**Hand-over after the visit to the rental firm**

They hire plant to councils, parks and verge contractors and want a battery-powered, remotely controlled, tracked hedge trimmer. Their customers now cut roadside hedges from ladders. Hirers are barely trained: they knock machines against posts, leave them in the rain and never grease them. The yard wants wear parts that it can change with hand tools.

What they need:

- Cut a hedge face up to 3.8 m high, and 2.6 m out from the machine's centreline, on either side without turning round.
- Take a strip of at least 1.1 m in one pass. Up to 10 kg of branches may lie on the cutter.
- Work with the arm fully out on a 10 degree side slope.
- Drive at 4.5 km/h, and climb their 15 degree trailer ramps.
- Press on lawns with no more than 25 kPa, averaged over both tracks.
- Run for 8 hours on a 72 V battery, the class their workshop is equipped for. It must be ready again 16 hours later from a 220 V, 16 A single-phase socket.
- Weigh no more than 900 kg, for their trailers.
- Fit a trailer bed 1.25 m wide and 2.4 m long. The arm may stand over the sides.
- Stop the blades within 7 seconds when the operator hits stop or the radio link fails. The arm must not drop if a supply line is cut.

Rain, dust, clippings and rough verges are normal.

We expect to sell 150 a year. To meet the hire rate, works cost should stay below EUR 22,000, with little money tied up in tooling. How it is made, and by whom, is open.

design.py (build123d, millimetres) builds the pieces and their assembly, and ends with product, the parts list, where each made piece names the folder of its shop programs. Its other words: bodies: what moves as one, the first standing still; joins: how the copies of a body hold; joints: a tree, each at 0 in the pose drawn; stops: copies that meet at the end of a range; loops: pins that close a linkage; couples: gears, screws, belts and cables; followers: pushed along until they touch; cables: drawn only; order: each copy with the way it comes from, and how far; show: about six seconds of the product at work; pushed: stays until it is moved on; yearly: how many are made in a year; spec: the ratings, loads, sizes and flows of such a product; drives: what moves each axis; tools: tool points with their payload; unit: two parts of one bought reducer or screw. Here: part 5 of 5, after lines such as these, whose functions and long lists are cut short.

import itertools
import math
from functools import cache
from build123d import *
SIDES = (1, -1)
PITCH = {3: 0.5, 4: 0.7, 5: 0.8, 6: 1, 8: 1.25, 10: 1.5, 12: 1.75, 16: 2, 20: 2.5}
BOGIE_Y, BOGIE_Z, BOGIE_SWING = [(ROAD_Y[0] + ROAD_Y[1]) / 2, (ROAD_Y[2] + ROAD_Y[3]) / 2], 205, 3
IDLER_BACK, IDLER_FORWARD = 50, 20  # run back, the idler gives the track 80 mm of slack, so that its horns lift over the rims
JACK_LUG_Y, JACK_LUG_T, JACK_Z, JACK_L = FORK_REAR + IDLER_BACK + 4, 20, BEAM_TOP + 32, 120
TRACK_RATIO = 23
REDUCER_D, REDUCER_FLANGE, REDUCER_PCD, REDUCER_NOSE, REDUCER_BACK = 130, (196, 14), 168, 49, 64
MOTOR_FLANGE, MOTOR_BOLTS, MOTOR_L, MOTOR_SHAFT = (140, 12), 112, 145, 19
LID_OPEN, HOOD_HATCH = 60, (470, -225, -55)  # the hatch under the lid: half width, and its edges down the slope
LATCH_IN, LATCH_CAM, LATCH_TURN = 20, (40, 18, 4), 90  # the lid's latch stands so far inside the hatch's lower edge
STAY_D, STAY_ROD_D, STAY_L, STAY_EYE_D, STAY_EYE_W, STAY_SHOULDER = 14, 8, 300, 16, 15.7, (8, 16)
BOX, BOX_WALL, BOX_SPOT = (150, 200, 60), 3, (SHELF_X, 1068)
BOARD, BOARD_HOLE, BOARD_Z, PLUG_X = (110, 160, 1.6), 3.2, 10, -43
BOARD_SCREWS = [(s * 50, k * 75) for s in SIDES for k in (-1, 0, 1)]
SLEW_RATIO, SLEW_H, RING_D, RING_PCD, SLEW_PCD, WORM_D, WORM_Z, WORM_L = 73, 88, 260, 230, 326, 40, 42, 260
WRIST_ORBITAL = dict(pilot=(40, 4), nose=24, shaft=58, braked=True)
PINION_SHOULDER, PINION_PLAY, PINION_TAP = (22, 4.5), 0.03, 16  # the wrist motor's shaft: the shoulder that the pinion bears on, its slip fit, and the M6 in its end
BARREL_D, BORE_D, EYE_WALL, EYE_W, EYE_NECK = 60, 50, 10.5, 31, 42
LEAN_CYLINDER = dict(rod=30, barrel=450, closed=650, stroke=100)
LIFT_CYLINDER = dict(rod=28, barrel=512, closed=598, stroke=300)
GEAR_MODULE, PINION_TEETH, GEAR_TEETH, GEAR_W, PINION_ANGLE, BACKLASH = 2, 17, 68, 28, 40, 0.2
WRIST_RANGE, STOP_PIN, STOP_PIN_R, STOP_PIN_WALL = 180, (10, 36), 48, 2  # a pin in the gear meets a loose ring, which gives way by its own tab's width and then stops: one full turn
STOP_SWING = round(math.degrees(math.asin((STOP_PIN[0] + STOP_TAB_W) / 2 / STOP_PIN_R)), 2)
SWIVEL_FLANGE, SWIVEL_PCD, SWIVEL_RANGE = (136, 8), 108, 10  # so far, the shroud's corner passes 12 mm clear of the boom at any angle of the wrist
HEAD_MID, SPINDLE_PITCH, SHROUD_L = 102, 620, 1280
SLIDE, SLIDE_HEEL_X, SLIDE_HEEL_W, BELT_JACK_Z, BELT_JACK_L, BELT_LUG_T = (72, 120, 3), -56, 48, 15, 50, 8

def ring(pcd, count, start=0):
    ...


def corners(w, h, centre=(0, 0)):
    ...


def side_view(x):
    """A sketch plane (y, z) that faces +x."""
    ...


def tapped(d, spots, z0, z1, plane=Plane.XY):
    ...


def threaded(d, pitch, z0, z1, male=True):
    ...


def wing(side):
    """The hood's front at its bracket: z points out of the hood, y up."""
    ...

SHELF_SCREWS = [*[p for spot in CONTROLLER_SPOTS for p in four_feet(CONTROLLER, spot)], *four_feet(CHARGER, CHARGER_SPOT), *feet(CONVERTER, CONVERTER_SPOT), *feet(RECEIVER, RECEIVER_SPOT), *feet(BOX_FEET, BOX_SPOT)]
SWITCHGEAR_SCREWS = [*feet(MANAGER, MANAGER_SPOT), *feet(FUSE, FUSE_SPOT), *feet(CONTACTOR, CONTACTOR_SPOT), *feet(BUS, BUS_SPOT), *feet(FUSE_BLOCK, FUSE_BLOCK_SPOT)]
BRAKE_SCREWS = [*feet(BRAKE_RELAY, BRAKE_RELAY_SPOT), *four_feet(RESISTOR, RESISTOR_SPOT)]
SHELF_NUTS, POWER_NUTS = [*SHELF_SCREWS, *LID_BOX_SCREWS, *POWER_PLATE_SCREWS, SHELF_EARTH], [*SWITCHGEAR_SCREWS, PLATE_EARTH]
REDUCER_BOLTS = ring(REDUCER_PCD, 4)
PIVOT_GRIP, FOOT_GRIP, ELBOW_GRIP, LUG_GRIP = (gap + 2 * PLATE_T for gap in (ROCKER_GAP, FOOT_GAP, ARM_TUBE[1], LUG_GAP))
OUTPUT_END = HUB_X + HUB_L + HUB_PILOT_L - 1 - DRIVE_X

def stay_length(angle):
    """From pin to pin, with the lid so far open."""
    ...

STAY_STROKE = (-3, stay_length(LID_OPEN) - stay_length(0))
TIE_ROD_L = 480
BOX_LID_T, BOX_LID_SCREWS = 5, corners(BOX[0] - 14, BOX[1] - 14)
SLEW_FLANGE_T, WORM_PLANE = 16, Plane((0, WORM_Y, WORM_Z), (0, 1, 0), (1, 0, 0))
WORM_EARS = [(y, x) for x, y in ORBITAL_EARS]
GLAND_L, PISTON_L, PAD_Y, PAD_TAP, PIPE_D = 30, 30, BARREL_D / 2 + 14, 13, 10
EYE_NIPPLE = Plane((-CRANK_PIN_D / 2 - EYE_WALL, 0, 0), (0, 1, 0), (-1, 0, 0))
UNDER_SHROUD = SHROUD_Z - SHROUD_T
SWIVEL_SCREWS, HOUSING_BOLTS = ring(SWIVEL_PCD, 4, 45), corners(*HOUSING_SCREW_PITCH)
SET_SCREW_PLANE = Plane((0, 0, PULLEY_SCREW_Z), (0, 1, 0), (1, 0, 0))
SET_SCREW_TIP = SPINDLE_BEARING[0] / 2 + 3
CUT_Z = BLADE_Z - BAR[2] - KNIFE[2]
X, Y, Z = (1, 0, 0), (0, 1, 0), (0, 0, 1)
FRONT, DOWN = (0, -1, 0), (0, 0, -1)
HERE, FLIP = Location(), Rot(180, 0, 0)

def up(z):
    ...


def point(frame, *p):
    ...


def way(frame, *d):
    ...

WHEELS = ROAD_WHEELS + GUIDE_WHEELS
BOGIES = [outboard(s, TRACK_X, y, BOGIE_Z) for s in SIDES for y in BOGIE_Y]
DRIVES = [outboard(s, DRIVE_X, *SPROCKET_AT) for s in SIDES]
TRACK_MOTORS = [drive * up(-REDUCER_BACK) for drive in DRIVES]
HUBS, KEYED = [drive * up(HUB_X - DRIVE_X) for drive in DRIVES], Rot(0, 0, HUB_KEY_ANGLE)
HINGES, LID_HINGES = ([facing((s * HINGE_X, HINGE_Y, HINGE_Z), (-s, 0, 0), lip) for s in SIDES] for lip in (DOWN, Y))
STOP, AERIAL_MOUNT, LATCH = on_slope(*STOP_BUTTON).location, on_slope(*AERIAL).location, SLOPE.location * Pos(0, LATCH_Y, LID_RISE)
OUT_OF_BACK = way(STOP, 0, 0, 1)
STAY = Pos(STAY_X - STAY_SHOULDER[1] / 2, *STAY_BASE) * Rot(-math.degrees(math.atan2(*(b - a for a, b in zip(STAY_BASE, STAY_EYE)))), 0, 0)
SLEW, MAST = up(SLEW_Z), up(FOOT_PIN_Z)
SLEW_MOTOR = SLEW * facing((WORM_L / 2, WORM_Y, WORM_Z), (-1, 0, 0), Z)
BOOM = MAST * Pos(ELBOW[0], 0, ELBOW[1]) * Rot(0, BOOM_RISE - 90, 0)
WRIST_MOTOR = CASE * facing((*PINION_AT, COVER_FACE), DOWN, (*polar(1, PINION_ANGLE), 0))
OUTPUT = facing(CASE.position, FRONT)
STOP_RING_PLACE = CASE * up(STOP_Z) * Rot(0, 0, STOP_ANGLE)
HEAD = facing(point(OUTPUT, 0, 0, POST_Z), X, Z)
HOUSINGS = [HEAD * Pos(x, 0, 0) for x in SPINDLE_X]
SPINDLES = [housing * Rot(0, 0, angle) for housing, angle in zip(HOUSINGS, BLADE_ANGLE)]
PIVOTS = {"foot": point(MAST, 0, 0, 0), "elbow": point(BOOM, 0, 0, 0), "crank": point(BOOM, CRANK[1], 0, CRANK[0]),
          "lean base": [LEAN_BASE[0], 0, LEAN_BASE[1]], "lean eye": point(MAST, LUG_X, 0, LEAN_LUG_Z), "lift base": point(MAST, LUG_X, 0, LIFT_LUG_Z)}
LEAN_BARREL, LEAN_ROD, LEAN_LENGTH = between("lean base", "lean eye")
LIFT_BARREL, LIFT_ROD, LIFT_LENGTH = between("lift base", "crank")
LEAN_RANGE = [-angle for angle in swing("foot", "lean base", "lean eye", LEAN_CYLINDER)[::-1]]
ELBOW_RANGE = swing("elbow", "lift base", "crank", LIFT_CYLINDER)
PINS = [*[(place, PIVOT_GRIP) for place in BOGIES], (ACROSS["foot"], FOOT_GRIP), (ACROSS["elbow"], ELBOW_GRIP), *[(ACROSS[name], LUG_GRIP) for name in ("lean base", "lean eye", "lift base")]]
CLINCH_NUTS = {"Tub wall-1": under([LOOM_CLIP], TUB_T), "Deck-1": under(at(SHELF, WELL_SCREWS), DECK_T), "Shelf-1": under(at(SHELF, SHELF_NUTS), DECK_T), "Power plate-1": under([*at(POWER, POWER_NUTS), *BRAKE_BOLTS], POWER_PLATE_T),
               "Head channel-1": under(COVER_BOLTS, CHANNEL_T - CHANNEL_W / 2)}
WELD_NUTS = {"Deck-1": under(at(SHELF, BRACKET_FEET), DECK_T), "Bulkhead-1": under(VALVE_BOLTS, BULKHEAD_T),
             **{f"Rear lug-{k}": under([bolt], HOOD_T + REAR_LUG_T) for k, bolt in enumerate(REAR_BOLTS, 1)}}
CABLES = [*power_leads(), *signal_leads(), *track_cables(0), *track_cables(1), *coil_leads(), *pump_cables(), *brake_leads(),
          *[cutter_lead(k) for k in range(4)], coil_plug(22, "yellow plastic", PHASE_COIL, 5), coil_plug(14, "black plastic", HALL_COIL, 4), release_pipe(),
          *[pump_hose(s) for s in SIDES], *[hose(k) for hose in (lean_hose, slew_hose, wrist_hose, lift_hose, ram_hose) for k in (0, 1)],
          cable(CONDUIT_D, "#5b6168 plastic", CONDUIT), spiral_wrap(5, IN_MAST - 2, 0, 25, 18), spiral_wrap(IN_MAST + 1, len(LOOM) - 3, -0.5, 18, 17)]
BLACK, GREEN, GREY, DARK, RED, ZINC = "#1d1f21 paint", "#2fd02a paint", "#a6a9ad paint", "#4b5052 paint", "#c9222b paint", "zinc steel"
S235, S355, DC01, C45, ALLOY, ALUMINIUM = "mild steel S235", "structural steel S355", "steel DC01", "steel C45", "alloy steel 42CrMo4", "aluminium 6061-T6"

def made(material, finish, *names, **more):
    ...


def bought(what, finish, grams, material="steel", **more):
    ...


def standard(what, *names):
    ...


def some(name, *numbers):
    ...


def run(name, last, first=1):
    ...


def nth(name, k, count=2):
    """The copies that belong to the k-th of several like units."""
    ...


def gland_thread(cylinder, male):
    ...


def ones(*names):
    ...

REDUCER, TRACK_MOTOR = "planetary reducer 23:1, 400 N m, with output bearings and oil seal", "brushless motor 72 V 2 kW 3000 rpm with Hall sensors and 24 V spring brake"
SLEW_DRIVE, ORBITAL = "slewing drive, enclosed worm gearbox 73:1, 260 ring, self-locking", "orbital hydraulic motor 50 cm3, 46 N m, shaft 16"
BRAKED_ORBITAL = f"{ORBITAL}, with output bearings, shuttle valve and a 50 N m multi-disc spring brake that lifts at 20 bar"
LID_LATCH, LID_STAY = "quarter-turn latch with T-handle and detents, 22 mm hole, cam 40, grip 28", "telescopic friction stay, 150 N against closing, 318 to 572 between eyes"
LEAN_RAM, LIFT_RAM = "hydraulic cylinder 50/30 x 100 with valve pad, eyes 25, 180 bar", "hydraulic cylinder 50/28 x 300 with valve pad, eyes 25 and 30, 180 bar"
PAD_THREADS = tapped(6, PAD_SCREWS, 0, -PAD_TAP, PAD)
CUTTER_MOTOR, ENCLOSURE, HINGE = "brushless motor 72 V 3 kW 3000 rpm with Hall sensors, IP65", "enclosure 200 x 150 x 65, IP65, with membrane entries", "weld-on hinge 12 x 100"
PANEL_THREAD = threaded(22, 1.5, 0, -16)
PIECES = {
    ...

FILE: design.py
    **made(S355, GREY, "Pivot boss", "Foot boss", "Elbow boss"), **made("phosphor bronze", "bronze", "Pivot bush"), **made(ALLOY, "#8f8463 zinc steel", "Pivot pin", "Foot pin", "Elbow pin", "Crank pin", "Cylinder pin"),
    **made(ALLOY, ZINC, "Sprocket hub"), **made("wear steel 450 HB", BLACK, "Sprocket"), **made(S355, DARK, "End washer"),
    **made(DC01, GREEN, "Hood shell", "Hood front", "Hood back", "Hatch collar", "Lid", "Lid cheek", "Stay rib", "Stay lug"), **made("galvanised steel DX51D", ZINC, "Battery cover", "Power plate"), **made("FR4", "green", "Control board"),
    **made(S355, GREY, "Foot plate", "Foot cheek", "Foot rib", "Foot web", "Foot lug", "Mast tube", "Mast head plate", "Lug doubler", "Mast lug", "Boom tube", "Boom cheek", "Sleeve plate", "Sleeve", "Wrist flange"),
    **made(S235, GREY, "Mast cap", "Boom cap"), **made(DC01, GREY, "Mast duct", "Boom duct"), **made(ALUMINIUM, "#8b8f92 paint", "Gearcase", "Gearcase cover"),
    **made(ALLOY, "steel", "Wrist gear", "Wrist pinion"), **made(ALLOY, ZINC, "Wrist shaft"), **made("wear steel 450 HB", "steel", "Stop ring"),
    **made(S355, DARK, "Stub hub", "Stub", "Post", "Swivel flange", "Post plate", "Swivel pin", "Bridge"), **made(S235, DARK, "Shroud", "End guard", "Head channel"), **made(DC01, DARK, "Long cover", "Short cover"),
    **made(ALUMINIUM, DARK, "Motor riser", "Spindle housing"), **made(C45, ZINC, "Spindle"), **made(S355, DARK, "Blade bar"), **made("spring steel", "blackened steel", "Knife"),
    **made(S235, DARK, "Belt slide"), **made(S235, DARK, "Belt lug", threads=tapped(8, [(0, BELT_JACK_Z)], 0, BELT_LUG_T, side_view(-BELT_LUG_T))), **made("rubber EPDM", "black rubber", "Loom clamp"),
    **made(S355, ZINC, "Pinion washer"),

    **standard("ISO10642 M6x20", "Knife screw"), **standard("ISO7380 M6x12", "Well screw"), **standard("ISO7380 M4x6", "Duct screw"), **standard("CLINCH M6", "Clinch nut"),
    **standard("ISO7089 M12", "Fork washer"), **standard("ISO7089 M10", "Swivel washer"), **standard("ISO7089 M8", "Housing washer"),
    **standard("ISO4017 M16x120", "Jack screw"), **standard("ISO4017 M12x80", "Stub bolt"), **standard("ISO4017 M12x30", "End bolt"), **standard("ISO4017 M12x25", "Fork bolt"), **standard("ISO4017 M10x25", "Post bolt"),
    **standard("ISO4017 M10x20", "Blade bolt", "Swivel bolt"), **standard("ISO4017 M8x50", "Belt jack screw"), **standard("ISO4017 M8x25", "Pump bolt"), **standard("ISO4017 M8x16", "Hood bolt"), **standard("ISO4017 M6x10", "Belt cover bolt"), **standard("ISO4017 M6x16", "Pinion bolt"),
    **standard("ISO4032 M16", "Jack nut"), **standard("ISO4032 M8", "Belt jack nut"), **standard("ISO7040 M20", "Axle nut"), **standard("ISO7040 M12", "Stub nut"), **standard("ISO7040 M10", "Tie rod nut"), **standard("ISO7040 M8", "Hood nut", "Pump nut"),
    **standard("ISO7040 M6", "Knife nut", "Stay nut"), **standard("ISO10511 M4", "Panel lock nut"),
    **standard("ISO4762 M12x35", "Sprocket screw", "Foot screw"), **standard("ISO4762 M12x30", "Slew screw"), **standard("ISO4762 M10x80", "Cutter motor screw"), **standard("ISO4762 M10x30", "Gearcase bolt", "Reducer screw"),
    **standard("ISO4762 M8x80", "Valve screw"), **standard("ISO4762 M8x45", "Gearcase screw"), **standard("ISO4762 M8x25", "Track motor screw", "Orbital motor screw", "Housing screw"), **standard("ISO4762 M6x40", "Holding valve screw"),
    **standard("ISO4762 M6x12", "Power plate screw", "Unit screw", "Brake unit screw", "Loom clip screw"), **standard("ISO4762 M6x10", "Cover screw", "Earth screw"), **standard("ISO4762 M4x40", "Flow valve screw"), **standard("ISO4762 M4x16", "Box screw"),
    **standard("ISO4762 M4x12", "Panel screw"), **standard("ISO4762 M3x8", "Board screw"), **standard("ISO4026 M6x10", "Set screw"), **standard("ISO2338 6x20", "Dowel"), **standard("ISO2338 8x20", "Head dowel"), **standard(f"ROD M10x{TIE_ROD_L}", "Tie rod"),
    **standard("BEARING 6204", "Wheel bearing inner ring", "Wheel bearing outer ring"), **standard("BEARING 6205", "Spindle bearing inner ring", "Spindle bearing outer ring"),
    "Wrist bearing inner ring": bought("ball bearing 6207-2RS, 35 x 72 x 17", "steel", 95), "Wrist bearing outer ring": bought("ball bearing 6207-2RS, 35 x 72 x 17", "steel", 195),
    **{name: bought("shaft circlip DIN 471 25 x 1.2, groove 23.9 x 1.3", "blackened spring steel", 2, "spring steel") for name in ("Pin circlip", "Spindle circlip")},
    "Wrist circlip": bought("shaft circlip DIN 471 35 x 1.5, groove 33 x 1.6", "blackened spring steel", 4, "spring steel"),
    "Crank circlip": bought("shaft circlip DIN 471 30 x 1.5, groove 28.6 x 1.6", "blackened spring steel", 3, "spring steel"),
    "Thrust washer": bought("thrust washer ISO 6525, 26 x 44 x 1.5, steel-backed PTFE", "steel", 11),
    "Stop pin": bought("slotted spring pin ISO 8752 10 x 36, heavy duty", "blackened spring steel", 13, "spring steel"),
    "Wrist seal": bought("rotary shaft seal 50 x 65 x 8, type A, NBR", "black rubber", 22, "rubber NBR"),
    "Grease nipple": bought("grease nipple DIN 71412 A M6", "brass", 3, threads=threaded(6, 1, 0, -5.5)),
    "Weld nut": bought("weld nut DIN 929 M8", BLACK, 5, S235, threads=threaded(8, PITCH[8], -0.9, 6.5, False)),
    "End lock washer": bought("wedge-locking washer pair DIN 25201 for M12, 13 x 19.5 x 2.5", ZINC, 3), "Blade lock washer": bought("wedge-locking washer pair DIN 25201 for M10, 10.7 x 16.6 x 2.5", ZINC, 2),
    "Pinion lock washer": bought("wedge-locking washer pair DIN 25201 for M6, wide, 6.5 x 13.5 x 2.5", ZINC, 2),
    "Stay tube": bought(LID_STAY, ZINC, 130), "Stay rod": bought(LID_STAY, "chrome", 120),
    "Latch housing": bought(LID_LATCH, "black paint", 35, "zinc", threads=threaded(22, 1.5, 0, -18)), "Latch handle": bought(LID_LATCH, "black paint", 150, "zinc"), "Latch cam": bought(LID_LATCH, ZINC, 25),
    "Stay screw": bought("shoulder screw 8 x 16, M6, ISO 7379, 12.9", "blackened steel", 13, "alloy steel 12.9", threads=threaded(6, PITCH[6], -2.6, -11)),
    **{name: bought("parallel key DIN6885 A 12 x 8 x 63", "steel", 46) for name in ("Hub key", "Stub key")},
    "Gear key": bought("parallel key DIN6885 A 10 x 8 x 28", "steel", 16), "Spindle key": bought("parallel key DIN6885 A 8 x 7 x 63", "steel", 27),
    "Track": bought("rubber track belt 200 x 72 x 50 with steel cords and cores", "black rubber", 40000, "rubber"),
    "Reducer housing": bought(REDUCER, "black paint", 9000, threads=tapped(8, corners(MOTOR_BOLTS, MOTOR_BOLTS), -REDUCER_BACK, 16 - REDUCER_BACK)),
    "Reducer output": bought(REDUCER, "steel", 4200, threads=tapped(12, [(0, 0)], OUTPUT_END, OUTPUT_END - 30)), "Reducer input": bought(REDUCER, "steel", 250),
    "Track motor stator": bought(TRACK_MOTOR, "aluminium", 6800, "aluminium"), "Track motor rotor": bought(TRACK_MOTOR, "steel", 3200), "Track motor brake": bought(TRACK_MOTOR, "black paint", 2400),
    "Hinge pin half": bought(HINGE, GREEN, 52, S235), "Hinge socket half": bought(HINGE, GREEN, 38, S235),
    "Battery module": bought("LiFePO4 battery module 12.8 V 400 Ah with cell protection, thermistors and touch-safe IP67 sockets", "#2a6fc9 plastic", 34000, "aluminium"),
    "Motor controller": bought("brushless motor controller 72 V 100 A with electric braking, IP66", "aluminium", 2000, "aluminium"),
    "Charger": bought("on-board charger 220 V to 87.6 V 30 A, 2.6 kW, with mains fuse and CAN port, IP67", "aluminium", 4200, "aluminium"),
    "Converter": bought("DC converter 72 V to 24 V 15 A, fused", "aluminium", 700, "aluminium"),
    "Radio receiver": bought("radio receiver 2.4 GHz, 16 channels, with fail-safe and aerial socket, IP65, in a set with its paired hand transmitter", "black plastic", 120, "ABS"),
    "Aerial": bought("whip aerial 2.4 GHz on a sealed panel mount, 22 mm hole", "black plastic", 60, "PA6", threads=PANEL_THREAD),
    "Battery manager": bought("battery management unit 24S 250 A with balancing and thermistor inputs, potted, IP67", "#c0281e plastic", 850, "aluminium"),
    "Main fuse": bought("fuse 200 A 125 V DC in a sealed holder, IP65", "black plastic", 200, "PA6"),
    "Fuse block": bought("covered fuse block with a 40 A and a 10 A fuse, 125 V DC, IP65", "black plastic", 120, "PA6"),
    "Contactor": bought("sealed contactor 250 A, 24 V coil, with precharge resistor and terminal boots, IP67", "#d9d4c5 plastic", 550, "PA6"),
    "Brake relay": bought("sealed braking contactor, 3 NC contacts, 125 A making, 24 V coil, with terminal boots, IP65", "#d9d4c5 plastic", 700, "PA6"),
    "Brake resistor": bought("braking resistor 3 x 0.15 ohm in star, 10 kJ a stop, aluminium housed, IP65", "aluminium", 1300, "aluminium"),
    "Bus block": bought("fused distribution block, 2 poles x 6 ways, 250 A, with terminal boots, IP65", "#d9701e plastic", 600, "PA6"),
    "Control box": bought(ENCLOSURE, "light grey plastic", 260, "ABS", threads=tapped(4, BOX_LID_SCREWS, BOX[2], BOX[2] - 14) + tapped(3, BOARD_SCREWS, BOARD_Z, BOARD_Z - 7)),
    "Control box lid": bought(ENCLOSURE, "light grey plastic", 140, "ABS"),
    "Isolator": bought("battery isolator switch 300 A", "red plastic", 220, "PA6"), "Charging inlet": bought("mains inlet IEC 60320 C20, 250 V 16 A, with sealing cap and rear boot, IP54", "black plastic", 40, "PA6"),

    "Key switch": bought("key switch, 22 mm hole, 24 V DC 10 A", "black plastic", 60, "PA6", threads=PANEL_THREAD), "Voltmeter": bought("voltmeter 100 V DC, 22 mm hole", "black plastic", 25, "PA6", threads=PANEL_THREAD),
    "Stop button": bought("emergency stop button, 22 mm hole, 40 mm head, 2 NC, IP65", "red plastic", 55, "PA6", threads=PANEL_THREAD),
    "Panel nut": bought("panel nut M22 x 1.5", "grey plastic", 4, "PA6", threads=threaded(22, 1.5, 0, 7, False)),
    "Pump unit": bought("hydraulic power unit 72 V 2.2 kW, 6 l/min, 10 l tank, filter and 140 bar relief valve, IP65 motor", "black paint", 24000),
    "Valve block": bought("solenoid valve block, four 4/3 sections with A and B to tank, throttles, 100 bar cross reliefs on two, 24 V coils", "steel", 8500),
    "Hose grommet": bought("rubber grommet for a 36 mm hole, 36 x 28, 4 mm panel", "black rubber", 8, "rubber"),
    "Cable grommet": bought("rubber grommet for a 50 mm hole, 50 x 42, 3 mm panel", "black rubber", 10, "rubber"),
    "Sleeve grommet": bought("rubber grommet for a 44 mm hole, 44 x 36, 4 mm panel", "black rubber", 9, "rubber"),
    "Loom clip": bought("pipe clip DIN 3016, 45 x 15, rubber-lined steel", ZINC, 26),
    "Hose bush": bought("push-in bush for a 26 mm hole, 26 x 24", "black plastic", 2, "PA6"),
    "Earth lug": bought("ring terminal M6 for 2.5 mm2", "tin", 2, "copper"), "Earth lock washer": bought("toothed lock washer DIN 6798 A 6.4", ZINC, 0.4, "spring steel"),
    "Drain cap": bought("push-in port cap 12 mm", "#c0283c plastic", 4, "LDPE"),
    "Holding valve": bought("double counterbalance valve G1/4, flanged, set to 180 bar, pilot ratio 4:1", ZINC, 750),
    "Flow valve": bought("double throttle check valve G1/4, with elbow fittings", "dark grey paint", 1500),
    "Slew housing": bought(SLEW_DRIVE, "black paint", 13000, "cast iron", threads=tapped(8, WORM_EARS, WORM_L / 2, WORM_L / 2 - 18, WORM_PLANE)),
    "Slew ring": bought(SLEW_DRIVE, "blackened steel", 14000, threads=tapped(12, ring(RING_PCD, 8), SLEW_H, SLEW_H - 26)), "Slew worm": bought(SLEW_DRIVE, "steel", 2000),
    "Slew motor": bought(ORBITAL, "#5d6364 paint", 1950, "cast iron"), "Slew motor shaft": bought(ORBITAL, "steel", 450),
    "Wrist motor": bought(BRAKED_ORBITAL, "#5d6364 paint", 2100, "cast iron"), "Wrist brake": bought(BRAKED_ORBITAL, "#5d6364 paint", 950, "cast iron"),
    "Wrist motor shaft": bought(BRAKED_ORBITAL, "steel", 700, threads=tapped(6, [(0, 0)], WRIST_ORBITAL["shaft"], WRIST_ORBITAL["shaft"] - PINION_TAP)),
    "Lean barrel": bought(LEAN_RAM, GREY, 4900, threads=gland_thread(LEAN_CYLINDER, False) + PAD_THREADS), "Lean gland": bought(LEAN_RAM, GREY, 750, threads=gland_thread(LEAN_CYLINDER, True)), "Lean rod": bought(LEAN_RAM, "chrome", 2800),
    "Lift barrel": bought(LIFT_RAM, "#b9bbbd paint", 4750, threads=gland_thread(LIFT_CYLINDER, False) + PAD_THREADS), "Lift gland": bought(LIFT_RAM, "black paint", 780, threads=gland_thread(LIFT_CYLINDER, True)),
    "Lift rod": bought(LIFT_RAM, "chrome", 2950, threads=tapped(6, [(0, 0)], 0, -EYE_WALL, EYE_NIPPLE)),
    "Cutter motor stator": bought(CUTTER_MOTOR, "#d5d8d8 paint", 7000, "aluminium"), "Cutter motor rotor": bought(CUTTER_MOTOR, "steel", 3600),
    "Coupling": bought("jaw coupling 55, bores 24 and 25 keyed, nylon spider", "aluminium", 380, "aluminium"),
    "Pulley": bought("timing pulley HTD 8M, 30 teeth, 20 mm belt, bore 25, keyway", "aluminium", 330, "aluminium", threads=tapped(6, [(0, 0)], SET_SCREW_TIP + 0.3, 26, SET_SCREW_PLANE)),
    "Belt": bought("timing belt HTD 1480-8M-20", "black rubber", 150, "rubber"),
}

# ---- Bodies and joints
SIDE_NAMES = ("left", "right")
WHEEL_NAMES = [f"{side} road wheel {k}" for side in SIDE_NAMES for k in range(1, 5)] + [f"{side} {name}" for side in SIDE_NAMES for name in ("front wheel", "rear wheel", "carrier roller", "idler")]
WHEEL_COPIES = run("Road wheel", 8) + run("Guide wheel", 8)
BOGIE_NAMES = [f"{side} {end} bogie" for side in SIDE_NAMES for end in ("front", "rear")]
PIN_COPIES = run("Pivot pin", 4) + ones("Foot pin", "Elbow pin") + run("Cylinder pin", 3)


def numbered(name, places):
    """For each plate, the copies of the nuts that it carries."""
    numbers = itertools.count(1)
    return {owner: [f"{name}-{next(numbers)}" for _ in spots] for owner, spots in places.items()}


NUTS, WELDED_NUTS = numbered("Clinch nut", CLINCH_NUTS), numbered("Weld nut", WELD_NUTS)


def pin_set(*numbers):
    return [copy for k in numbers for copy in (PIN_COPIES[k - 1], f"Pin circlip-{k}", f"Grease nipple-{k}")]


def rotor_set(k):
    return [*[f"{name}-{k}" for name in ("Spindle", "Spindle circlip", "Spindle key", "Pulley", "Set screw", "Blade bar")], *nth("Spindle bearing inner ring", k), *nth("Blade bolt", k), *nth("Blade lock washer", k),
            *nth("Knife", k), *nth("Knife screw", k, 10), *nth("Knife nut", k, 10)]


BODIES = {
    "chassis": ["Belly-1"],
    **{name: [*nth("Rocker", k), *nth("Axle", k), *nth("Wheel bearing inner ring", k, 4), *nth("Long spacer", k, 4), *nth("Axle nut", k, 4), *pin_set(k)] for k, name in enumerate(BOGIE_NAMES, 1)},
    **{name: [copy, *nth("Wheel bearing outer ring", k)] for k, (name, copy) in enumerate(zip(WHEEL_NAMES, WHEEL_COPIES), 1)},
    **{f"{side} sprocket": [*[f"{name}-{k}" for name in ("Reducer output", "Hub key", "Sprocket hub", "Sprocket", "End washer", "End lock washer", "End bolt")], *nth("Sprocket screw", k, 4)] for k, side in enumerate(SIDE_NAMES, 1)},
    **{f"{side} rotor": [f"Track motor rotor-{k}", f"Reducer input-{k}"] for k, side in enumerate(SIDE_NAMES, 1)},
    "lid": ["Lid-1", *run("Lid cheek", 2), *run("Hinge socket half", 2), "Stay lug-1", "Stay screw-2", "Stay nut-2", "Latch housing-1", "Panel nut-5"], "latch": ones("Latch handle", "Latch cam"),
    "stay tube": ones("Stay tube"), "stay rod": ones("Stay rod"),
    "slew worm": ones("Slew worm", "Slew motor shaft"),
    "foot": [*ones("Slew ring", "Foot plate", "Foot web"), *run("Foot screw", 8), *run("Foot cheek", 2), *run("Foot rib", 4), *run("Foot lug", 2), *run("Thrust washer", 2), *pin_set(5, 7)],
    "mast": [*ones("Mast tube", "Mast cap", "Mast duct", "Foot boss", "Elbow boss", "Lug doubler", "Flow valve", "Loom clamp"), *run("Pivot bush", 12, 9), *run("Mast head plate", 2), *run("Mast lug", 4), *run("Duct screw", 6), *run("Flow valve screw", 2), *pin_set(8, 9)],
    "lean barrel": [*ones("Lean barrel", "Lean gland", "Holding valve"), *nth("Holding valve screw", 1, 4)], "lean rod": ones("Lean rod"),
    "lift barrel": [*ones("Lift barrel", "Lift gland"), "Holding valve-2", *nth("Holding valve screw", 2, 4)], "lift rod": ["Lift rod-1", "Grease nipple-10"],
    "boom": [*ones("Boom tube", "Boom cap", "Boom duct", "Sleeve plate", "Sleeve", "Wrist flange", "Gearcase", "Gearcase cover", "Wrist seal", "Crank pin", "Crank circlip"), *run("Boom cheek", 2), *run("Duct screw", 12, 7), *run("Rod spacer", 2), *pin_set(6),
             *run("Gearcase bolt", 4), *run("Gearcase screw", 5), *run("Dowel", 2), *run("Wrist bearing outer ring", 2), *ones("Wrist motor", "Wrist brake", "Sleeve grommet"), *nth("Orbital motor screw", 2), "Drain cap-2", *run("Loom clamp", 3, 2), *run("Hose bush", 2)],
    "wrist pinion": ones("Wrist pinion", "Wrist motor shaft", "Pinion washer", "Pinion lock washer", "Pinion bolt"), "stop ring": ones("Stop ring"),
    "stub": [*ones("Wrist shaft", "Wrist gear", "Gear key", "Stop pin", "Wrist circlip", "Stub key", "Stub hub", "Stub bolt", "Stub nut", "Stub", "Post", "Swivel flange"), *run("Wrist bearing inner ring", 2)],
    "head": [*ones("Shroud", "Head channel", "Post plate", "Swivel pin", "Long cover", "Short cover", "Motor riser", "Cutter motor stator", "Belt", "Bridge", "Belt slide", "Belt lug", "Belt jack screw", "Belt jack nut"),
             *run("Head dowel", 4), "End washer-3", "End lock washer-3", "End bolt-3",
             *run("Swivel bolt", 4), *run("Swivel washer", 4), *run("Post bolt", 4), *run("End guard", 2), *NUTS["Head channel-1"], *run("Housing washer", 8), *run("Belt cover bolt", 8), *run("Cutter motor screw", 4), *run("Spindle housing", 2), *run("Housing screw", 8), *run("Spindle bearing outer ring", 4)],
    "driven rotor": [*rotor_set(1), *ones("Cutter motor rotor", "Coupling")], "idle rotor": rotor_set(2),
}


def hinge(name, on, moves, place, axis, **more):
    return {"name": name, "type": "hinge", "on": on, "moves": moves, "at": point(place, 0, 0, 0), "axis": axis, **more}


def ram(name, on, barrel, rod, length, cylinder):
    return [hinge(f"{name} cylinder", on, f"{name} barrel", barrel, FRONT),
            {"name": f"{name} stroke", "type": "slide", "on": f"{name} barrel", "moves": f"{name} rod", "at": point(barrel, 0, 0, cylinder["barrel"] - GLAND_L), "axis": way(barrel, 0, 0, 1),
             "range": [cylinder["closed"] - length, cylinder["closed"] + cylinder["stroke"] - length]}]


JOINTS = [
    *[hinge(f"{side} track", "chassis", f"{side} sprocket", hub, X) for side, hub in zip(SIDE_NAMES, HUBS)],
    *[hinge(f"{side} track motor", "chassis", f"{side} rotor", motor, X) for side, motor in zip(SIDE_NAMES, TRACK_MOTORS)],
    *[hinge(name, "chassis", name, place, X, range=[-BOGIE_SWING, BOGIE_SWING], holds_by="load") for name, place in zip(BOGIE_NAMES, BOGIES)],
    *[hinge(name, BOGIE_NAMES[k // 2] if k < 8 else "chassis", name, place, X) for k, (name, place) in enumerate(zip(WHEEL_NAMES, WHEELS))],
    hinge("lid", "chassis", "lid", HINGES[0], X, range=[0, LID_OPEN], holds_by=ones("Stay tube", "Stay rod"), after={"latch": LATCH_TURN}),
    hinge("latch", "lid", "latch", LATCH, OUT_OF_BACK, range=[0, LATCH_TURN], holds_by=ones("Latch housing", "Latch handle")),
    hinge("stay", "chassis", "stay tube", STAY, X),
    {"name": "stay stroke", "type": "slide", "on": "stay tube", "moves": "stay rod", "at": point(STAY, 0, 0, STAY_L), "axis": way(STAY, 0, 0, 1), "range": list(STAY_STROKE), "holds_by": ones("Stay tube", "Stay rod")},
    hinge("slew", "chassis", "foot", SLEW * up(SLEW_H / 2), Z, range=[0, 180]),
    hinge("slew motor", "chassis", "slew worm", SLEW_MOTOR, X),
    hinge("lean", "foot", "mast", MAST, FRONT, range=LEAN_RANGE),  # lean and elbow end where their pistons do
    *ram("lean", "foot", LEAN_BARREL, LEAN_ROD, LEAN_LENGTH, LEAN_CYLINDER),
    hinge("elbow", "mast", "boom", BOOM, Y, range=ELBOW_RANGE),
    *ram("lift", "mast", LIFT_BARREL, LIFT_ROD, LIFT_LENGTH, LIFT_CYLINDER),
    hinge("wrist", "boom", "stub", OUTPUT, Y, range=[-WRIST_RANGE, WRIST_RANGE]),  # the one turn that the cable coil allows; at its stops the motor stalls on its cross reliefs
    hinge("stop ring", "boom", "stop ring", STOP_RING_PLACE, Y, range=[-STOP_SWING, STOP_SWING]),
    hinge("wrist motor", "boom", "wrist pinion", WRIST_MOTOR, Y),
    hinge("head swivel", "stub", "head", HEAD, X, range=[-SWIVEL_RANGE, SWIVEL_RANGE], holds_by=ones("Swivel flange", "Post plate")),
    hinge("cutter", "head", "driven rotor", HOUSINGS[0] * up(UNDER_SHROUD), X),
    hinge("idle rotor", "head", "idle rotor", HOUSINGS[1] * up(UNDER_SHROUD), X),
]


def welds(first, *others):
    return [[first, other, "weld"] for other in others]


def track_beam_welds(k):
    inner, outer = f"Inner track plate-{k}", f"Outer track plate-{k}"
    across = [f"Front beam strip-{k}", f"Rear beam strip-{k}", *nth("Pivot boss", k)]
    return [*welds(inner, *across, *nth("Outrigger", k, 3)), *welds(outer, *across), *welds(f"Front beam strip-{k}", f"Jack lug-{k}"), *welds(f"Fork base-{k}", *nth("Fork arm", k)),
            *welds(f"Tub wall-{k}", *nth("Outrigger", k, 3), f"Drive drum-{k}", f"Drive collar-{k}", *ones("Belly", "Slew plate", "Deck", "Shelf", "Bay floor"), *run("Bulkhead", 2), *run("Cross member", 2), *run("Battery rail", 2)),
            *welds(f"Drive drum-{k}", f"Drive ring-{k}"), *welds(f"Leg-{k}", f"Side rail-{k}", f"Skirt rail-{k}", "Bay floor-1"), *welds("Shelf-1", f"Side rail-{k}"), *welds("Rear rail-1", f"Skirt rail-{k}", f"Rear lug-{k}"), *welds(f"Nose cheek-{k}", "Nose-1", "Deck-1"),
            *welds("Bay floor-1", f"Skirt rail-{k}")]


JOINS = [  # MIG welds throughout
    *track_beam_welds(1), *track_beam_welds(2), *welds("Belly-1", *run("Battery rail", 2), *run("Bulkhead", 2)), *welds("Slew plate-1", *run("Cross member", 2), *run("Slew stop", 2)), *welds("Deck-1", "Nose-1", "Shelf-1", "Belly-1"),
    *welds("Bay floor-1", "Rear rail-1"), *[join for owner, nuts in WELDED_NUTS.items() for join in welds(owner, *nuts)], *[[copy, owner, "press"] for owner, nuts in NUTS.items() for copy in nuts],
    *welds("Hood shell-1", "Hood front-1", "Hood back-1", *run("Hinge pin half", 2)), *welds("Lid-1", *run("Lid cheek", 2), *run("Hinge socket half", 2), "Stay lug-1"), *welds("Hood back-1", "Stay rib-1", "Hatch collar-1"),
    *welds("Foot plate-1", *run("Foot cheek", 2), *run("Foot rib", 4), *run("Foot lug", 2), "Foot web-1"), *welds("Foot cheek-1", *nth("Foot rib", 1), "Foot web-1"), *welds("Foot cheek-2", *nth("Foot rib", 2), "Foot web-1"),
    *welds("Mast tube-1", *ones("Foot boss", "Mast cap", "Lug doubler"), *run("Mast head plate", 2)), *welds("Lug doubler-1", *run("Mast lug", 4)), *welds("Elbow boss-1", *run("Mast head plate", 2)), *welds("Mast cap-1", *run("Mast head plate", 2)),
    *welds("Boom tube-1", *run("Boom cheek", 2), "Boom cap-1", "Sleeve plate-1"), *welds("Sleeve-1", "Sleeve plate-1", "Wrist flange-1"),
    *welds("Stub hub-1", "Stub-1"), *welds("Post-1", "Stub-1", "Swivel flange-1"), *welds("Post plate-1", "Swivel pin-1"), *welds("Shroud-1", *run("End guard", 2), "Head channel-1"), *welds("Head channel-1", "Bridge-1", "Belt lug-1"),
    *[[bush, boss, "press"] for k, boss in enumerate([*run("Pivot boss", 4), *ones("Foot boss", "Elbow boss")], 1) for bush in nth("Pivot bush", k)],
    *[[bearing, wheel, "press"] for k, wheel in enumerate(WHEEL_COPIES, 1) for bearing in nth("Wheel bearing outer ring", k)],
    *[[bearing, f"Spindle housing-{k}", "press"] for k in (1, 2) for bearing in nth("Spindle bearing outer ring", k)],
    *[[bearing, f"Spindle-{k}", "press"] for k in (1, 2) for bearing in nth("Spindle bearing inner ring", k)],
    *[[bearing, "Wrist shaft-1", "press"] for bearing in run("Wrist bearing inner ring", 2)], *[[copy, "Gearcase-1", "press"] for copy in run("Dowel", 2)],
    *[[copy, seat, "press"] for k, seat in enumerate(ones("Spindle housing", "Motor riser"), 1) for copy in nth("Head dowel", k)], ["Stop pin-1", "Wrist gear-1", "press"],
    ["Wrist bearing outer ring-1", "Gearcase cover-1", "press"], ["Wrist bearing outer ring-2", "Gearcase-1", "press"], ["Drain cap-1", "Slew motor-1", "press"], ["Drain cap-2", "Wrist brake-1", "press"],
    *[[copy, lug, "press"] for copy, lug in zip(PIN_COPIES, [*some("Rocker", 1, 3, 5, 7), "Foot cheek-2", "Boom cheek-2", "Foot lug-2", "Mast lug-2", "Mast lug-4"])],
    ["Crank pin-1", "Boom cheek-2", "press"], ["Crank circlip-1", "Crank pin-1", "snap"],
    *[[f"Pin circlip-{k}", copy, "snap"] for k, copy in enumerate(PIN_COPIES, 1)], *[[f"Spindle circlip-{k}", f"Spindle-{k}", "snap"] for k in (1, 2)], ["Wrist circlip-1", "Wrist shaft-1", "snap"],
    *[[bush, "Sleeve plate-1", "press"] for bush in run("Hose bush", 2)], ["Wrist seal-1", "Gearcase cover-1", "press"],
    *[[f"Loom clamp-{k}", duct_, "glue"] for k, duct_ in enumerate(("Mast duct-1", "Boom duct-1", "Boom duct-1"), 1)],
]


# ---- Order of assembly
def put(copies, source=None, travel=60):
    copies = [copies] if isinstance(copies, str) else copies
    return {"put": copies, "from": list(source), "travel": travel} if source else {"put": copies}


def along(copies, *moves):
    return {"put": [copies] if isinstance(copies, str) else copies, "path": [list(move) for move in moves]}


def group(name, *steps):
    return {"group": name, "steps": list(steps)}


def minus(d):
    return [-v for v in d]


def from_both_ends(pair, axis, travel=70):
    return [put(pair[0], axis, travel), put(pair[1], minus(axis), travel)]


def clip_on(k):
    out = way(PINS[k - 1][0], 0, 0, -1)
    return along(f"Pin circlip-{k}", (0, 30, 0), (-100, 0, 0), (0, 0, 150)) if k == 7 else put(f"Pin circlip-{k}", out, 12)


def pin_in(k):
    place, grip = PINS[k - 1]
    copy = PIN_COPIES[k - 1]
    return [along(copy, (0, -grip - 25, 0), (0, 0, 150)) if k == 7 else put(copy, way(place, 0, 0, 1), grip + 12), clip_on(k), put(f"Grease nipple-{k}", way(place, 0, 0, 1), 12)]


def track_beam(k):
    out = (SIDES[k - 1], 0, 0)
    return [group(f"track beam {k}", put(f"Inner track plate-{k}"), put([f"Front beam strip-{k}", f"Rear beam strip-{k}"], out), put(f"Outer track plate-{k}", out), put(nth("Pivot boss", k), out, 110),
                  put(f"Jack lug-{k}", Z), put(nth("Outrigger", k, 3), minus(out))),
            put(f"Drive collar-{k}", minus(out)), put(f"Drive drum-{k}", out), put(f"Drive ring-{k}", out), put(f"@track beam {k}", out, 100)]


def wheel_unit(k):
    out, spacers = way(WHEELS[k - 1], 0, 0, 1), nth("Long spacer", k) if k <= 8 else nth("Short spacer", k - 8)
    bearings = list(zip(nth("Wheel bearing inner ring", k), nth("Wheel bearing outer ring", k)))
    return group(WHEEL_NAMES[k - 1], put(WHEEL_COPIES[k - 1]), put(f"Axle-{k}", out, 130), *from_both_ends([list(b) for b in bearings], out, 80), *from_both_ends(spacers, out))


def axle_nuts(k):
    return from_both_ends(nth("Axle nut", k), way(WHEELS[k - 1], 0, 0, 1), 41)


def bogie(k):
    out, (a, b) = way(BOGIES[k - 1], 0, 0, 1), (2 * k - 1, 2 * k)
    return [*from_both_ends(nth("Pivot bush", k), out, 36), wheel_unit(a), wheel_unit(b),
            group(BOGIE_NAMES[k - 1], put(f"Rocker-{b}"), put(f"@{WHEEL_NAMES[a - 1]}", out), put(f"@{WHEEL_NAMES[b - 1]}", out), put(f"Rocker-{a}", out), *axle_nuts(a), *axle_nuts(b)),
            put(f"@{BOGIE_NAMES[k - 1]}", DOWN, 200), *pin_in(k)]


def screw_ways(side):
    """A reducer's screws come in past its motor."""
    spots = [way(DRIVES[side < 0] * FLIP, *p, 0) for p in REDUCER_BOLTS]
    return [[(0, 0.2 * y, 0.2 * z), (0, 0 if z > -1 else 100, 0), (0, 0, 400)] for _, y, z in spots]


def running_gear(k):
    s, first = SIDES[k - 1], 5 + 4 * k
    out, front, rear, carrier, idler = (s, 0, 0), *range(first, first + 4)
    return [*bogie(2 * k - 1), *bogie(2 * k), *[wheel_unit(n) for n in (front, rear, carrier, idler)],
            put(f"@{WHEEL_NAMES[front - 1]}", DOWN, 120), put(f"@{WHEEL_NAMES[rear - 1]}", DOWN, 120), along(f"@{WHEEL_NAMES[carrier - 1]}", (0, 0, 50), (0, 130, 0), (s * 250, 0, 0)),
            group(f"fork {k}", put(f"Fork base-{k}"), *from_both_ends(nth("Fork arm", k), out)), along(f"@fork {k}", (0, 0, 10), (s * 200, 0, 0)), put(nth("Fork washer", k), Z, 70), put(nth("Fork bolt", k), Z, 80), put(f"@{WHEEL_NAMES[idler - 1]}", FRONT, 60),
            *[step for n in (front, rear, carrier, idler) for step in axle_nuts(n)],
            group(f"jack {k}", put(f"Jack screw-{k}"), put(f"Jack nut-{k}", FRONT, 60)), along(f"@jack {k}", (0, IDLER_BACK + JACK_LUG_T + 10, 0), (s * 200, 0, 0)),
            group(f"reducer {k}", put([f"Reducer {part}-{k}" for part in ("housing", "output", "input")]), put(f"Hub key-{k}", way(DRIVES[k - 1] * KEYED, 1, 0, 0), 20), put(f"Sprocket hub-{k}", out, 80),
                  put([f"Track motor {part}-{k}" for part in ("stator", "rotor", "brake")], minus(out)), put(nth("Track motor screw", k, 4), minus(out), 220)),
            along(f"@reducer {k}", (-s * 195, 0, 0), (0, 0, 130), (-s * 30, 0, 0), (0, 0, 300)), *[along(screw, (-s * 110, 0, 0), *way_out) for screw, way_out in zip(nth("Reducer screw", k, 4), screw_ways(s))],
            along(f"Sprocket-{k}", (s * 8, 0, 0), (0, 38, 84), (s * 150, 0, 0))]


def sprocket_screws(k):
    out = (SIDES[k - 1], 0, 0)
    return [put(nth("Sprocket screw", k, 4), out, 110), put(f"End washer-{k}", out, 80), put(f"End lock washer-{k}", out, 80), put(f"End bolt-{k}", out, 90)]


def spindle_unit(k):
    lower, upper = zip(nth("Spindle bearing inner ring", k), nth("Spindle bearing outer ring", k))
    return [group(f"spindle {k}", put(f"Spindle-{k}"), put(list(lower), X, 170), put(f"Spindle housing-{k}", X, 170), put(list(upper), X, 110), put(f"Spindle circlip-{k}", X, 90),
                  put(f"Spindle key-{k}", way(SPINDLES[k - 1], 1, 0, 0), 20), *[put(nth("Head dowel", 1), X, 20)] * (k == 1)),
            put(f"@spindle {k}", minus(X), 120), *[put("Belt slide-1", X, 130)] * (k == 2), put(nth("Housing washer", k, 4), X, 130), put(nth("Housing screw", k, 4), X, 130),
            put(f"Pulley-{k}", X, 110), put(f"Set screw-{k}", way(SPINDLES[k - 1], 1, 0, 0), 14)]


def blade_unit(k):
    return [group(f"blade {k}", put(f"Blade bar-{k}"), put(nth("Knife", k), minus(X), 20), put(nth("Knife screw", k, 10), minus(X), 25), put(nth("Knife nut", k, 10), X, 20)),
            put(f"@blade {k}", minus(X)), put(nth("Blade lock washer", k), minus(X), 30), put(nth("Blade bolt", k), minus(X), 30)]


def with_nuts(copy, side):
    """A plate gets its nuts on the bench."""
    return group(f"{copy} with nuts", put(copy), put([*NUTS.get(copy, []), *WELDED_NUTS.get(copy, [])], side, 10))


def round_the_stub(name, lift):
    """The swivel's washers and bolts come in sideways."""
    return [along(f"{name}-{k}", (lift, 0, 0), (0, math.copysign(5, -y), math.copysign(20, x)), (150, 0, 0)) for k, (x, y) in enumerate(SWIVEL_SCREWS, 1)]


ALONG_BOOM, BOOM_UP = way(BOOM, 0, 0, 1), way(BOOM, 1, 0, 0)
ORDER = [
    # Every screw without a lock nut or lock washer gets medium thread locker
    # The weldments; each is powder coated before it is fitted out
    with_nuts("Tub wall-1", X), with_nuts("Bulkhead-1", Y), with_nuts("Rear lug-1", FRONT), with_nuts("Rear lug-2", FRONT), with_nuts("Shelf-1", DOWN), with_nuts("Deck-1", DOWN),
    put("Belly-1"), *from_both_ends(["@Tub wall-1 with nuts", "Tub wall-2"], X), put(run("Battery rail", 2), Z, 400), put("@Bulkhead-1 with nuts", Z, 400), put("Bulkhead-2", Z, 400),
    group("slew seat", put("Slew plate-1"), put(run("Cross member", 2), DOWN), put(run("Slew stop", 2), Z)), put("@slew seat", Z, 300), *track_beam(1), *track_beam(2),
    put("Bay floor-1", Y), *from_both_ends(run("Leg", 2), X), *from_both_ends(run("Side rail", 2), X), *from_both_ends(run("Skirt rail", 2), X), put("Rear rail-1", Y), *[put(f"@{copy} with nuts", Z) for copy in (*run("Rear lug", 2), "Shelf-1", "Deck-1")],
    put("Nose-1", FRONT), *from_both_ends(run("Nose cheek", 2), X),
    group("foot", put("Foot plate-1"), put("Foot web-1", Z), *from_both_ends(run("Foot cheek", 2), Y), put(run("Foot rib", 4), Z, 330), put(run("Foot lug", 2), Z)),
    group("mast", put("Mast tube-1"), put("Foot boss-1", FRONT, 120), put("Lug doubler-1", minus(X)), put(run("Mast lug", 4), minus(X)), put(run("Mast head plate", 2), Z), put("Elbow boss-1", FRONT, 110), put("Mast cap-1", Z, 150),
          *from_both_ends(nth("Pivot bush", 5), FRONT, 40), *from_both_ends(nth("Pivot bush", 6), FRONT, 40)),
    group("boom", put("Boom tube-1"), put("Boom cap-1", minus(ALONG_BOOM)), *from_both_ends(run("Boom cheek", 2), Y), put("Sleeve plate-1", ALONG_BOOM), put("Sleeve-1", ALONG_BOOM), put("Wrist flange-1", ALONG_BOOM)),
    group("stub", put("Post-1"), put("Stub-1", Y), put("Stub hub-1", Y), put("Swivel flange-1", minus(X))),
    group("post plate", put("Post plate-1"), put("Swivel pin-1", X)),
    group("channel", put("Head channel-1"), put(NUTS["Head channel-1"][:4], Y, 10), put(NUTS["Head channel-1"][4:], FRONT, 10)),
    group("shroud", put("Shroud-1"), *from_both_ends(run("End guard", 2), Z), put("@channel", X), put("Belt lug-1", X), put("Bridge-1", X)),
    group("lid", put("Lid-1"), *from_both_ends(run("Lid cheek", 2), X), put(run("Hinge socket half", 2), FRONT), put("Stay lug-1", FRONT)),
    group("hood", put("Hood shell-1"), put("Hood front-1", DOWN, 420), put("Hood back-1", DOWN, 700), put("Stay rib-1", FRONT), put("Hatch collar-1", OUT_OF_BACK), put("@lid", (0, 0.6, 0.8), 300), *from_both_ends(run("Hinge pin half", 2), X, 30),
          along(ones("Stay tube", "Stay rod"), (-20, 0, 0), (0, 0, -600)), put(run("Stay screw", 2), minus(X), 30), put(run("Stay nut", 2), X, 12),
          *[step for k, s in enumerate(SIDES, 1) for step in (put(f"Hood bracket-{k}", way(wing(s), 0, 0, 1)), put(f"Hood bolt-{k}", way(wing(s), 0, 0, 1)), put(f"Hood nut-{k}", way(wing(s), 0, 0, -1), 30))],
          put(ones("Stop button", "Aerial"), OUT_OF_BACK), put(ones("Latch housing", "Latch handle"), OUT_OF_BACK), put(run("Panel nut", 5, 3), minus(OUT_OF_BACK)), put("Latch cam-1", minus(OUT_OF_BACK), 10)),
    # Running gear and track drives
    *running_gear(1), *running_gear(2),
    # Each sprocket is still loose: off its pilot and pushed forward, it lets the track's horns pass in front of the mudguard
    {"put": run("Track", 2), "in_place": "wound"},  # with the chassis on stands and the idler run back, each endless track goes over its sprocket and is worked round the wheels
    *sprocket_screws(1), *sprocket_screws(2),
    # Hydraulics, slew and battery
    put(nth("Hose grommet", 1), FRONT, 120), put(nth("Hose grommet", 2), FRONT, 120), put(nth("Hose grommet", 3), Y),
    along("Valve block-1", (0, -60, 0), (0, 0, 250)), put(run("Valve screw", 2), FRONT, 95), put("Pump unit-1", Z, 400), put(run("Pump bolt", 4), Z, 200), put(run("Pump nut", 4), DOWN, 20),
    along("Loom clip-1", (-20, 0, 0), (0, 0, 100)), along("Loom clip screw-1", (-30, 0, 0), (0, 0, 100)),
    group("slew drive", put(ones("Slew housing", "Slew ring", "Slew worm")), put(ones("Slew motor", "Slew motor shaft"), X, 70), put(nth("Orbital motor screw", 1), X, 40), put("Drain cap-1", X, 20)),
    put("@slew drive", Z, 260), put(run("Slew screw", 7), Z, 100), put("@foot", Z, 150), put(run("Foot screw", 8), Z, 340),
    # The lower layer of the battery is linked before the upper one goes on
    put(run("Battery module", 3), Z, 400), put(run("Battery module", 6, 4), Z, 200), put(run("Tie rod", 6), Z, 490), put(run("Tie rod nut", 6), Z, 30), put("Battery cover-1", Z, 150),
    # Electrics
    group("switch panel", put("Power plate-1"), put(NUTS["Power plate-1"][:len(POWER_NUTS)], DOWN, 10), put(NUTS["Power plate-1"][len(POWER_NUTS):], FRONT, 10),
          put(ones("Isolator", "Charging inlet", "Key switch", "Voltmeter"), Y), put(run("Panel screw", 4), Y, 20),
          put([*run("Panel lock nut", 4), *run("Panel nut", 2)], FRONT), put(run("Cable grommet", 2), Z), put(ones("Brake relay", "Brake resistor"), Y), put(run("Brake unit screw", len(BRAKE_SCREWS)), Y, 80)),
    put("@switch panel", Z), put([*run("Cover screw", 4), *run("Power plate screw", 4)], Z, 20), *[put(run(name, 2), Z, 20) for name in ("Earth lug", "Earth lock washer", "Earth screw")],
    put([*run("Motor controller", 4), *ones("Charger", "Converter", "Radio receiver", "Control box", "Battery manager", "Main fuse", "Contactor", "Bus block")], Z, 80),
    along("Fuse block-1", (0, 0, 100), (0, -60, 0), (0, 0, 250)), put(run("Unit screw", len(SHELF_SCREWS + SWITCHGEAR_SCREWS)), Z, 110),
    put("Control board-1", Z), put(run("Board screw", 6), Z), put("Control box lid-1", Z), put(run("Box screw", 4), Z, 25), put("Well cover-1", Z), put(run("Well screw", 4), Z, 20),
    put("@hood", Z, 750), put(run("Hood bolt", 4, 3), Z), put(run("Hood bolt", 6, 5), Y),
    # The arm
    *[group(f"{name.lower()} cylinder", put(ones(f"{name} barrel", f"{name} gland", f"{name} rod")), put(f"Holding valve-{k}", Y), put(nth("Holding valve screw", k, 4), Y)) for k, name in enumerate(("Lean", "Lift"), 1)],
    put("@mast", Z, 120), put(run("Thrust washer", 2), minus(X), 90), *pin_in(5), put("@lean cylinder", minus(X), 80), *pin_in(7), *pin_in(8), put("@boom", Z, 150), *pin_in(6),
    put("@lift cylinder", minus(X), 150), put(run("Rod spacer", 2), minus(BOOM_UP), 70), *pin_in(9), put("Crank pin-1", FRONT, ELBOW_GRIP + 12), put("Crank circlip-1", Y, 12), put("Grease nipple-10", way(LIFT_ROD, -1, 0, 0), 12),
    # The loom is laid and its hoses are made up before the ducts go over it
    put("Flow valve-1", Y), put(run("Flow valve screw", 2), Y), put(run("Hose bush", 2), minus(ALONG_BOOM), 20), put("Sleeve grommet-1", FRONT),
    group("mast duct", put("Mast duct-1"), put("Loom clamp-1", minus(X))), group("boom duct", put("Boom duct-1"), put(run("Loom clamp", 3, 2), minus(BOOM_UP))),
    put("@mast duct", X), put(run("Duct screw", 3), Y, 15), put(run("Duct screw", 6, 4), FRONT, 15),
    put("@boom duct", BOOM_UP), put(run("Duct screw", 9, 7), Y, 15), put(run("Duct screw", 12, 10), FRONT, 15),
    group("wrist shaft", put("Wrist shaft-1"), put(ones("Wrist bearing inner ring", "Wrist bearing outer ring"), Y, 80), put("Gear key-1", X, 20), put("Wrist gear-1", Y, 70), put("Stop pin-1", Y, 40),
          put(["Wrist bearing inner ring-2", "Wrist bearing outer ring-2"], Y, 30), put("Wrist circlip-1", Y, 12)),
    group("wrist cover", put("Gearcase cover-1"), put(ones("Wrist motor", "Wrist motor shaft", "Wrist brake"), FRONT, 70), put(nth("Orbital motor screw", 2), FRONT, 40),
          put("Wrist pinion-1", Y, 40), put("Pinion washer-1", Y, 20), put("Pinion lock washer-1", Y, 20), put("Pinion bolt-1", Y, 25), put("Drain cap-2", FRONT, 20)),
    group("wrist", put("Gearcase-1"), put(run("Dowel", 2), FRONT, 20), put("Stop ring-1", FRONT, 50), put("@wrist shaft", FRONT, 70), put("@wrist cover", FRONT, 180), put(run("Gearcase screw", 5), FRONT), put("Wrist seal-1", FRONT, 130)),
    put("@wrist", ALONG_BOOM), put(run("Gearcase bolt", 4), minus(ALONG_BOOM), 45), put("Stub key-1", X, 12), put("@stub", FRONT, 115), put("Stub bolt-1", Z, 90), put("Stub nut-1", DOWN, 25),
    group("riser", put("Motor riser-1"), put(nth("Head dowel", 2), minus(X), 20)), group("belt jack", put("Belt jack screw-1"), put("Belt jack nut-1", Z, 45)),
    group("head", put("@shroud"), *spindle_unit(1), *spindle_unit(2), put("@belt jack", DOWN, 40), {"put": ["Belt-1"], "in_place": "threaded"}, *blade_unit(1), *blade_unit(2),
          put("Coupling-1", X, 70), put("@riser", X), put(ones("Cutter motor stator", "Cutter motor rotor"), X), put(run("Cutter motor screw", 4), X, 130),
          put("Long cover-1", Z, 700), put("Short cover-1", DOWN, 500), put(run("Belt cover bolt", 4), FRONT, 15), put(run("Belt cover bolt", 8, 5), Y, 15),
          put("@post plate", X), put(run("Post bolt", 4), X, 30)),
    put("@head", minus(X), 200), put("End washer-3", X), put("End lock washer-3", X), put("End bolt-3", X), *round_the_stub("Swivel washer", 2), *round_the_stub("Swivel bolt", 22),
]

product = {
    "name": "Tracked remote hedge trimmer",
    "yearly": 150,
    "pieces": PIECES,
    "bodies": BODIES,
    "joins": JOINS,
    "joints": JOINTS,
    "stops": [{"joint": "slew", "at": 0, "between": ["Foot plate-1", "Slew stop-1"]}, {"joint": "slew", "at": 180, "between": ["Foot plate-1", "Slew stop-2"]},
              {"joint": "lid", "at": 0, "between": ["Lid cheek-1", "Hood back-1"]}, {"joint": "lid", "at": LID_OPEN, "between": ones("Stay rod", "Stay tube")},
              *[{"joint": name, "at": s * end, "between": ones("Stop ring", "Gearcase")} for name, end in (("wrist", WRIST_RANGE), ("stop ring", STOP_SWING)) for s in SIDES],
              *[{"joint": "head swivel", "at": s * SWIVEL_RANGE, "between": ["Swivel bolt-1", "Swivel flange-1"]} for s in SIDES],
              *[{"joint": name, "at": s * BOGIE_SWING, "between": [f"Long spacer-{4 * k + 2 + s}", f"Outer track plate-{k // 2 + 1}"]} for k, name in enumerate(BOGIE_NAMES) for s in SIDES]],
    "followers": [{"joint": "stop ring", "between": ones("Stop ring", "Stop pin"), "pushed": True}],
    "loops": [{"between": ["lean rod", "mast"], "at": PIVOTS["lean eye"], "axis": Y}, {"between": ["lift rod", "boom"], "at": PIVOTS["crank"], "axis": Y},
              {"between": ["stay rod", "lid"], "at": point(STAY, 0, 0, stay_length(0)), "axis": X}],
    "couples": [*[{"follows": f"{side} track motor", "drive": f"{side} track", "ratio": TRACK_RATIO, "between": [f"Reducer input-{k}", f"Reducer output-{k}"], "unit": True} for k, side in enumerate(SIDE_NAMES, 1)],
                *[{"follows": name, "drive": f"{side} track", "between": [copy, f"Sprocket-{k}"], "belt": f"Track-{k}"} for k, side in enumerate(SIDE_NAMES, 1) for name, copy in zip(WHEEL_NAMES, WHEEL_COPIES) if name.startswith(side)],
                {"follows": "slew motor", "drive": "slew", "ratio": SLEW_RATIO, "between": ones("Slew worm", "Slew ring"), "unit": True},
                {"follows": "wrist motor", "drive": "wrist", "ratio": -GEAR_TEETH / PINION_TEETH, "between": ones("Wrist pinion", "Wrist gear")},
                {"follows": "idle rotor", "drive": "cutter", "between": ["Pulley-2", "Pulley-1"], "belt": "Belt-1"}],
    "drives": [*[{"joint": f"{side} track", "by": [f"Track motor stator-{k}", f"Track motor rotor-{k}"], "rated": 138, "peak": 400, "speed": 780, "brake": True} for k, side in enumerate(SIDE_NAMES, 1)],
               # The orbital motors are rated at 70 bar and peak at their 100 bar reliefs. The slew's "brake" is its self-locking worm
               {"joint": "slew", "by": ones("Slew motor", "Slew motor shaft"), "rated": 1000, "peak": 1450, "speed": 10, "brake": True},
               {"joint": "wrist", "by": ones("Wrist motor", "Wrist motor shaft"), "rated": 180, "peak": 250, "speed": 30, "brake": True},
               # Each piston pushes 25.5 kN at 130 bar and 27.5 kN at the relief. The lean's lever grows from 105 to 196 mm as its load grows, and it is rated at mid-range;
               # the elbow is rated at its shortest lever, 75 mm, and gives 2.4 times that at mid-range. Their "brake" is a counterbalance valve
               {"joint": "lean", "by": ones("Lean barrel", "Lean rod"), "rated": 3900, "peak": 4200, "speed": 8, "brake": True},
               {"joint": "elbow", "by": ones("Lift barrel", "Lift rod"), "rated": 1900, "peak": 2040, "speed": 10, "brake": True},
               # Whenever the contactor drops, the brake relay puts the cutter motor on its resistor, which takes the rotors' 7.6 kJ in about 6 s without any supply; it is no holding brake
               {"joint": "cutter", "by": ones("Cutter motor stator", "Cutter motor rotor"), "rated": 9.5, "peak": 24, "speed": 18000, "brake": True}],
    "tools": [{"on": "Shroud-1", "at": point(HEAD, HEAD_MID, 0, CUT_Z), "payload_kg": 10}],  # cuttings and branches that lie on the head

    # Supply rails
    #   72 V, 200 A: six modules in series > main fuse > isolator > contactor > bus block; the return runs through the battery manager. The charger feeds 30 A behind the main fuse, through the 40 A fuse.
    #   24 V, 15 A: the converter, fed behind the isolator through the 10 A fuse, supplies the control board.
    #   220 V, 12 A: inlet > charger, whose lead carries the earth to its case; power plate and chassis each have an earth wire and a stud of their own.
    # Loads
    #   Track motors (28 A, peak 80), pump motor (31 A, peak 60), cutter motor (42 A, peak 100): a controller each, on a fused pair from the bus block; a Hall cable to each motor,
    #   and three phases: a cable of 3 x 6 mm2 to track and pump motors, three cores of 10 mm2 to the cutter. A cable of 3 x 6 mm2 leads from the cutter's phases through the brake relay to the resistor.
    #   Track brakes (0.8 A each), the coils of contactor and brake relay (in parallel, 1 A), eight valve coils (0.8 A each): low-side outputs of the control board, on two-core cables and one nine-core cable. The pump runs only while a valve is open.
    # Inputs
    #   Receiver: three cores to the board, and a coaxial lead to the aerial outside the hood. Key switch and stop button: two cores each, in series with the 24 V of all outputs, so that either drops the contactor,
    #   brakes the blades, sets the track brakes and centres the valves; the board does the same when the radio link fails.
    #   The operator carries the receiver's hand transmitter, which has self-centring sticks and a stop button of its own
    #   The controllers, the charger and the battery manager hang on the board's CAN bus; the manager reads cell voltages and thermistors through a sense cable from module to module.
    #   While the charger reports mains at its inlet, the board keeps the contactor open and the track brakes set.
    # Oil
    #   Tank > pump > pressure hose > valve block > two hoses to each cylinder and motor > return hose > filter > tank. The lift cylinder's hoses pass through the flow valve.
    #   Both cylinders' hoses end on holding valves, with only steel between valve and piston. The wrist motor's shuttle valve feeds its brake through a pipe; the centred valve vents it.
    "cables": CABLES,
    "order": ORDER,
    "show": [{"move": {"lean": 0, "cutter": 720, "left track": 180, "right track": 180}, "seconds": 1, "steady": True},
             {"move": {"lean": 2, "elbow": -80, "wrist": -10, "cutter": 1800, "left track": 360, "right track": 360}, "seconds": 2},
             {"move": {"lean": 25, "elbow": -55, "cutter": 2880, "left track": 720, "right track": 720}, "seconds": 1.5},
             {"move": {"slew": 95, "lean": 4, "elbow": -40, "wrist": -50, "cutter": 3960}, "seconds": 2}],
    "spec": {"grams": 900000, "volts": 72, "run_hours": 8},
}
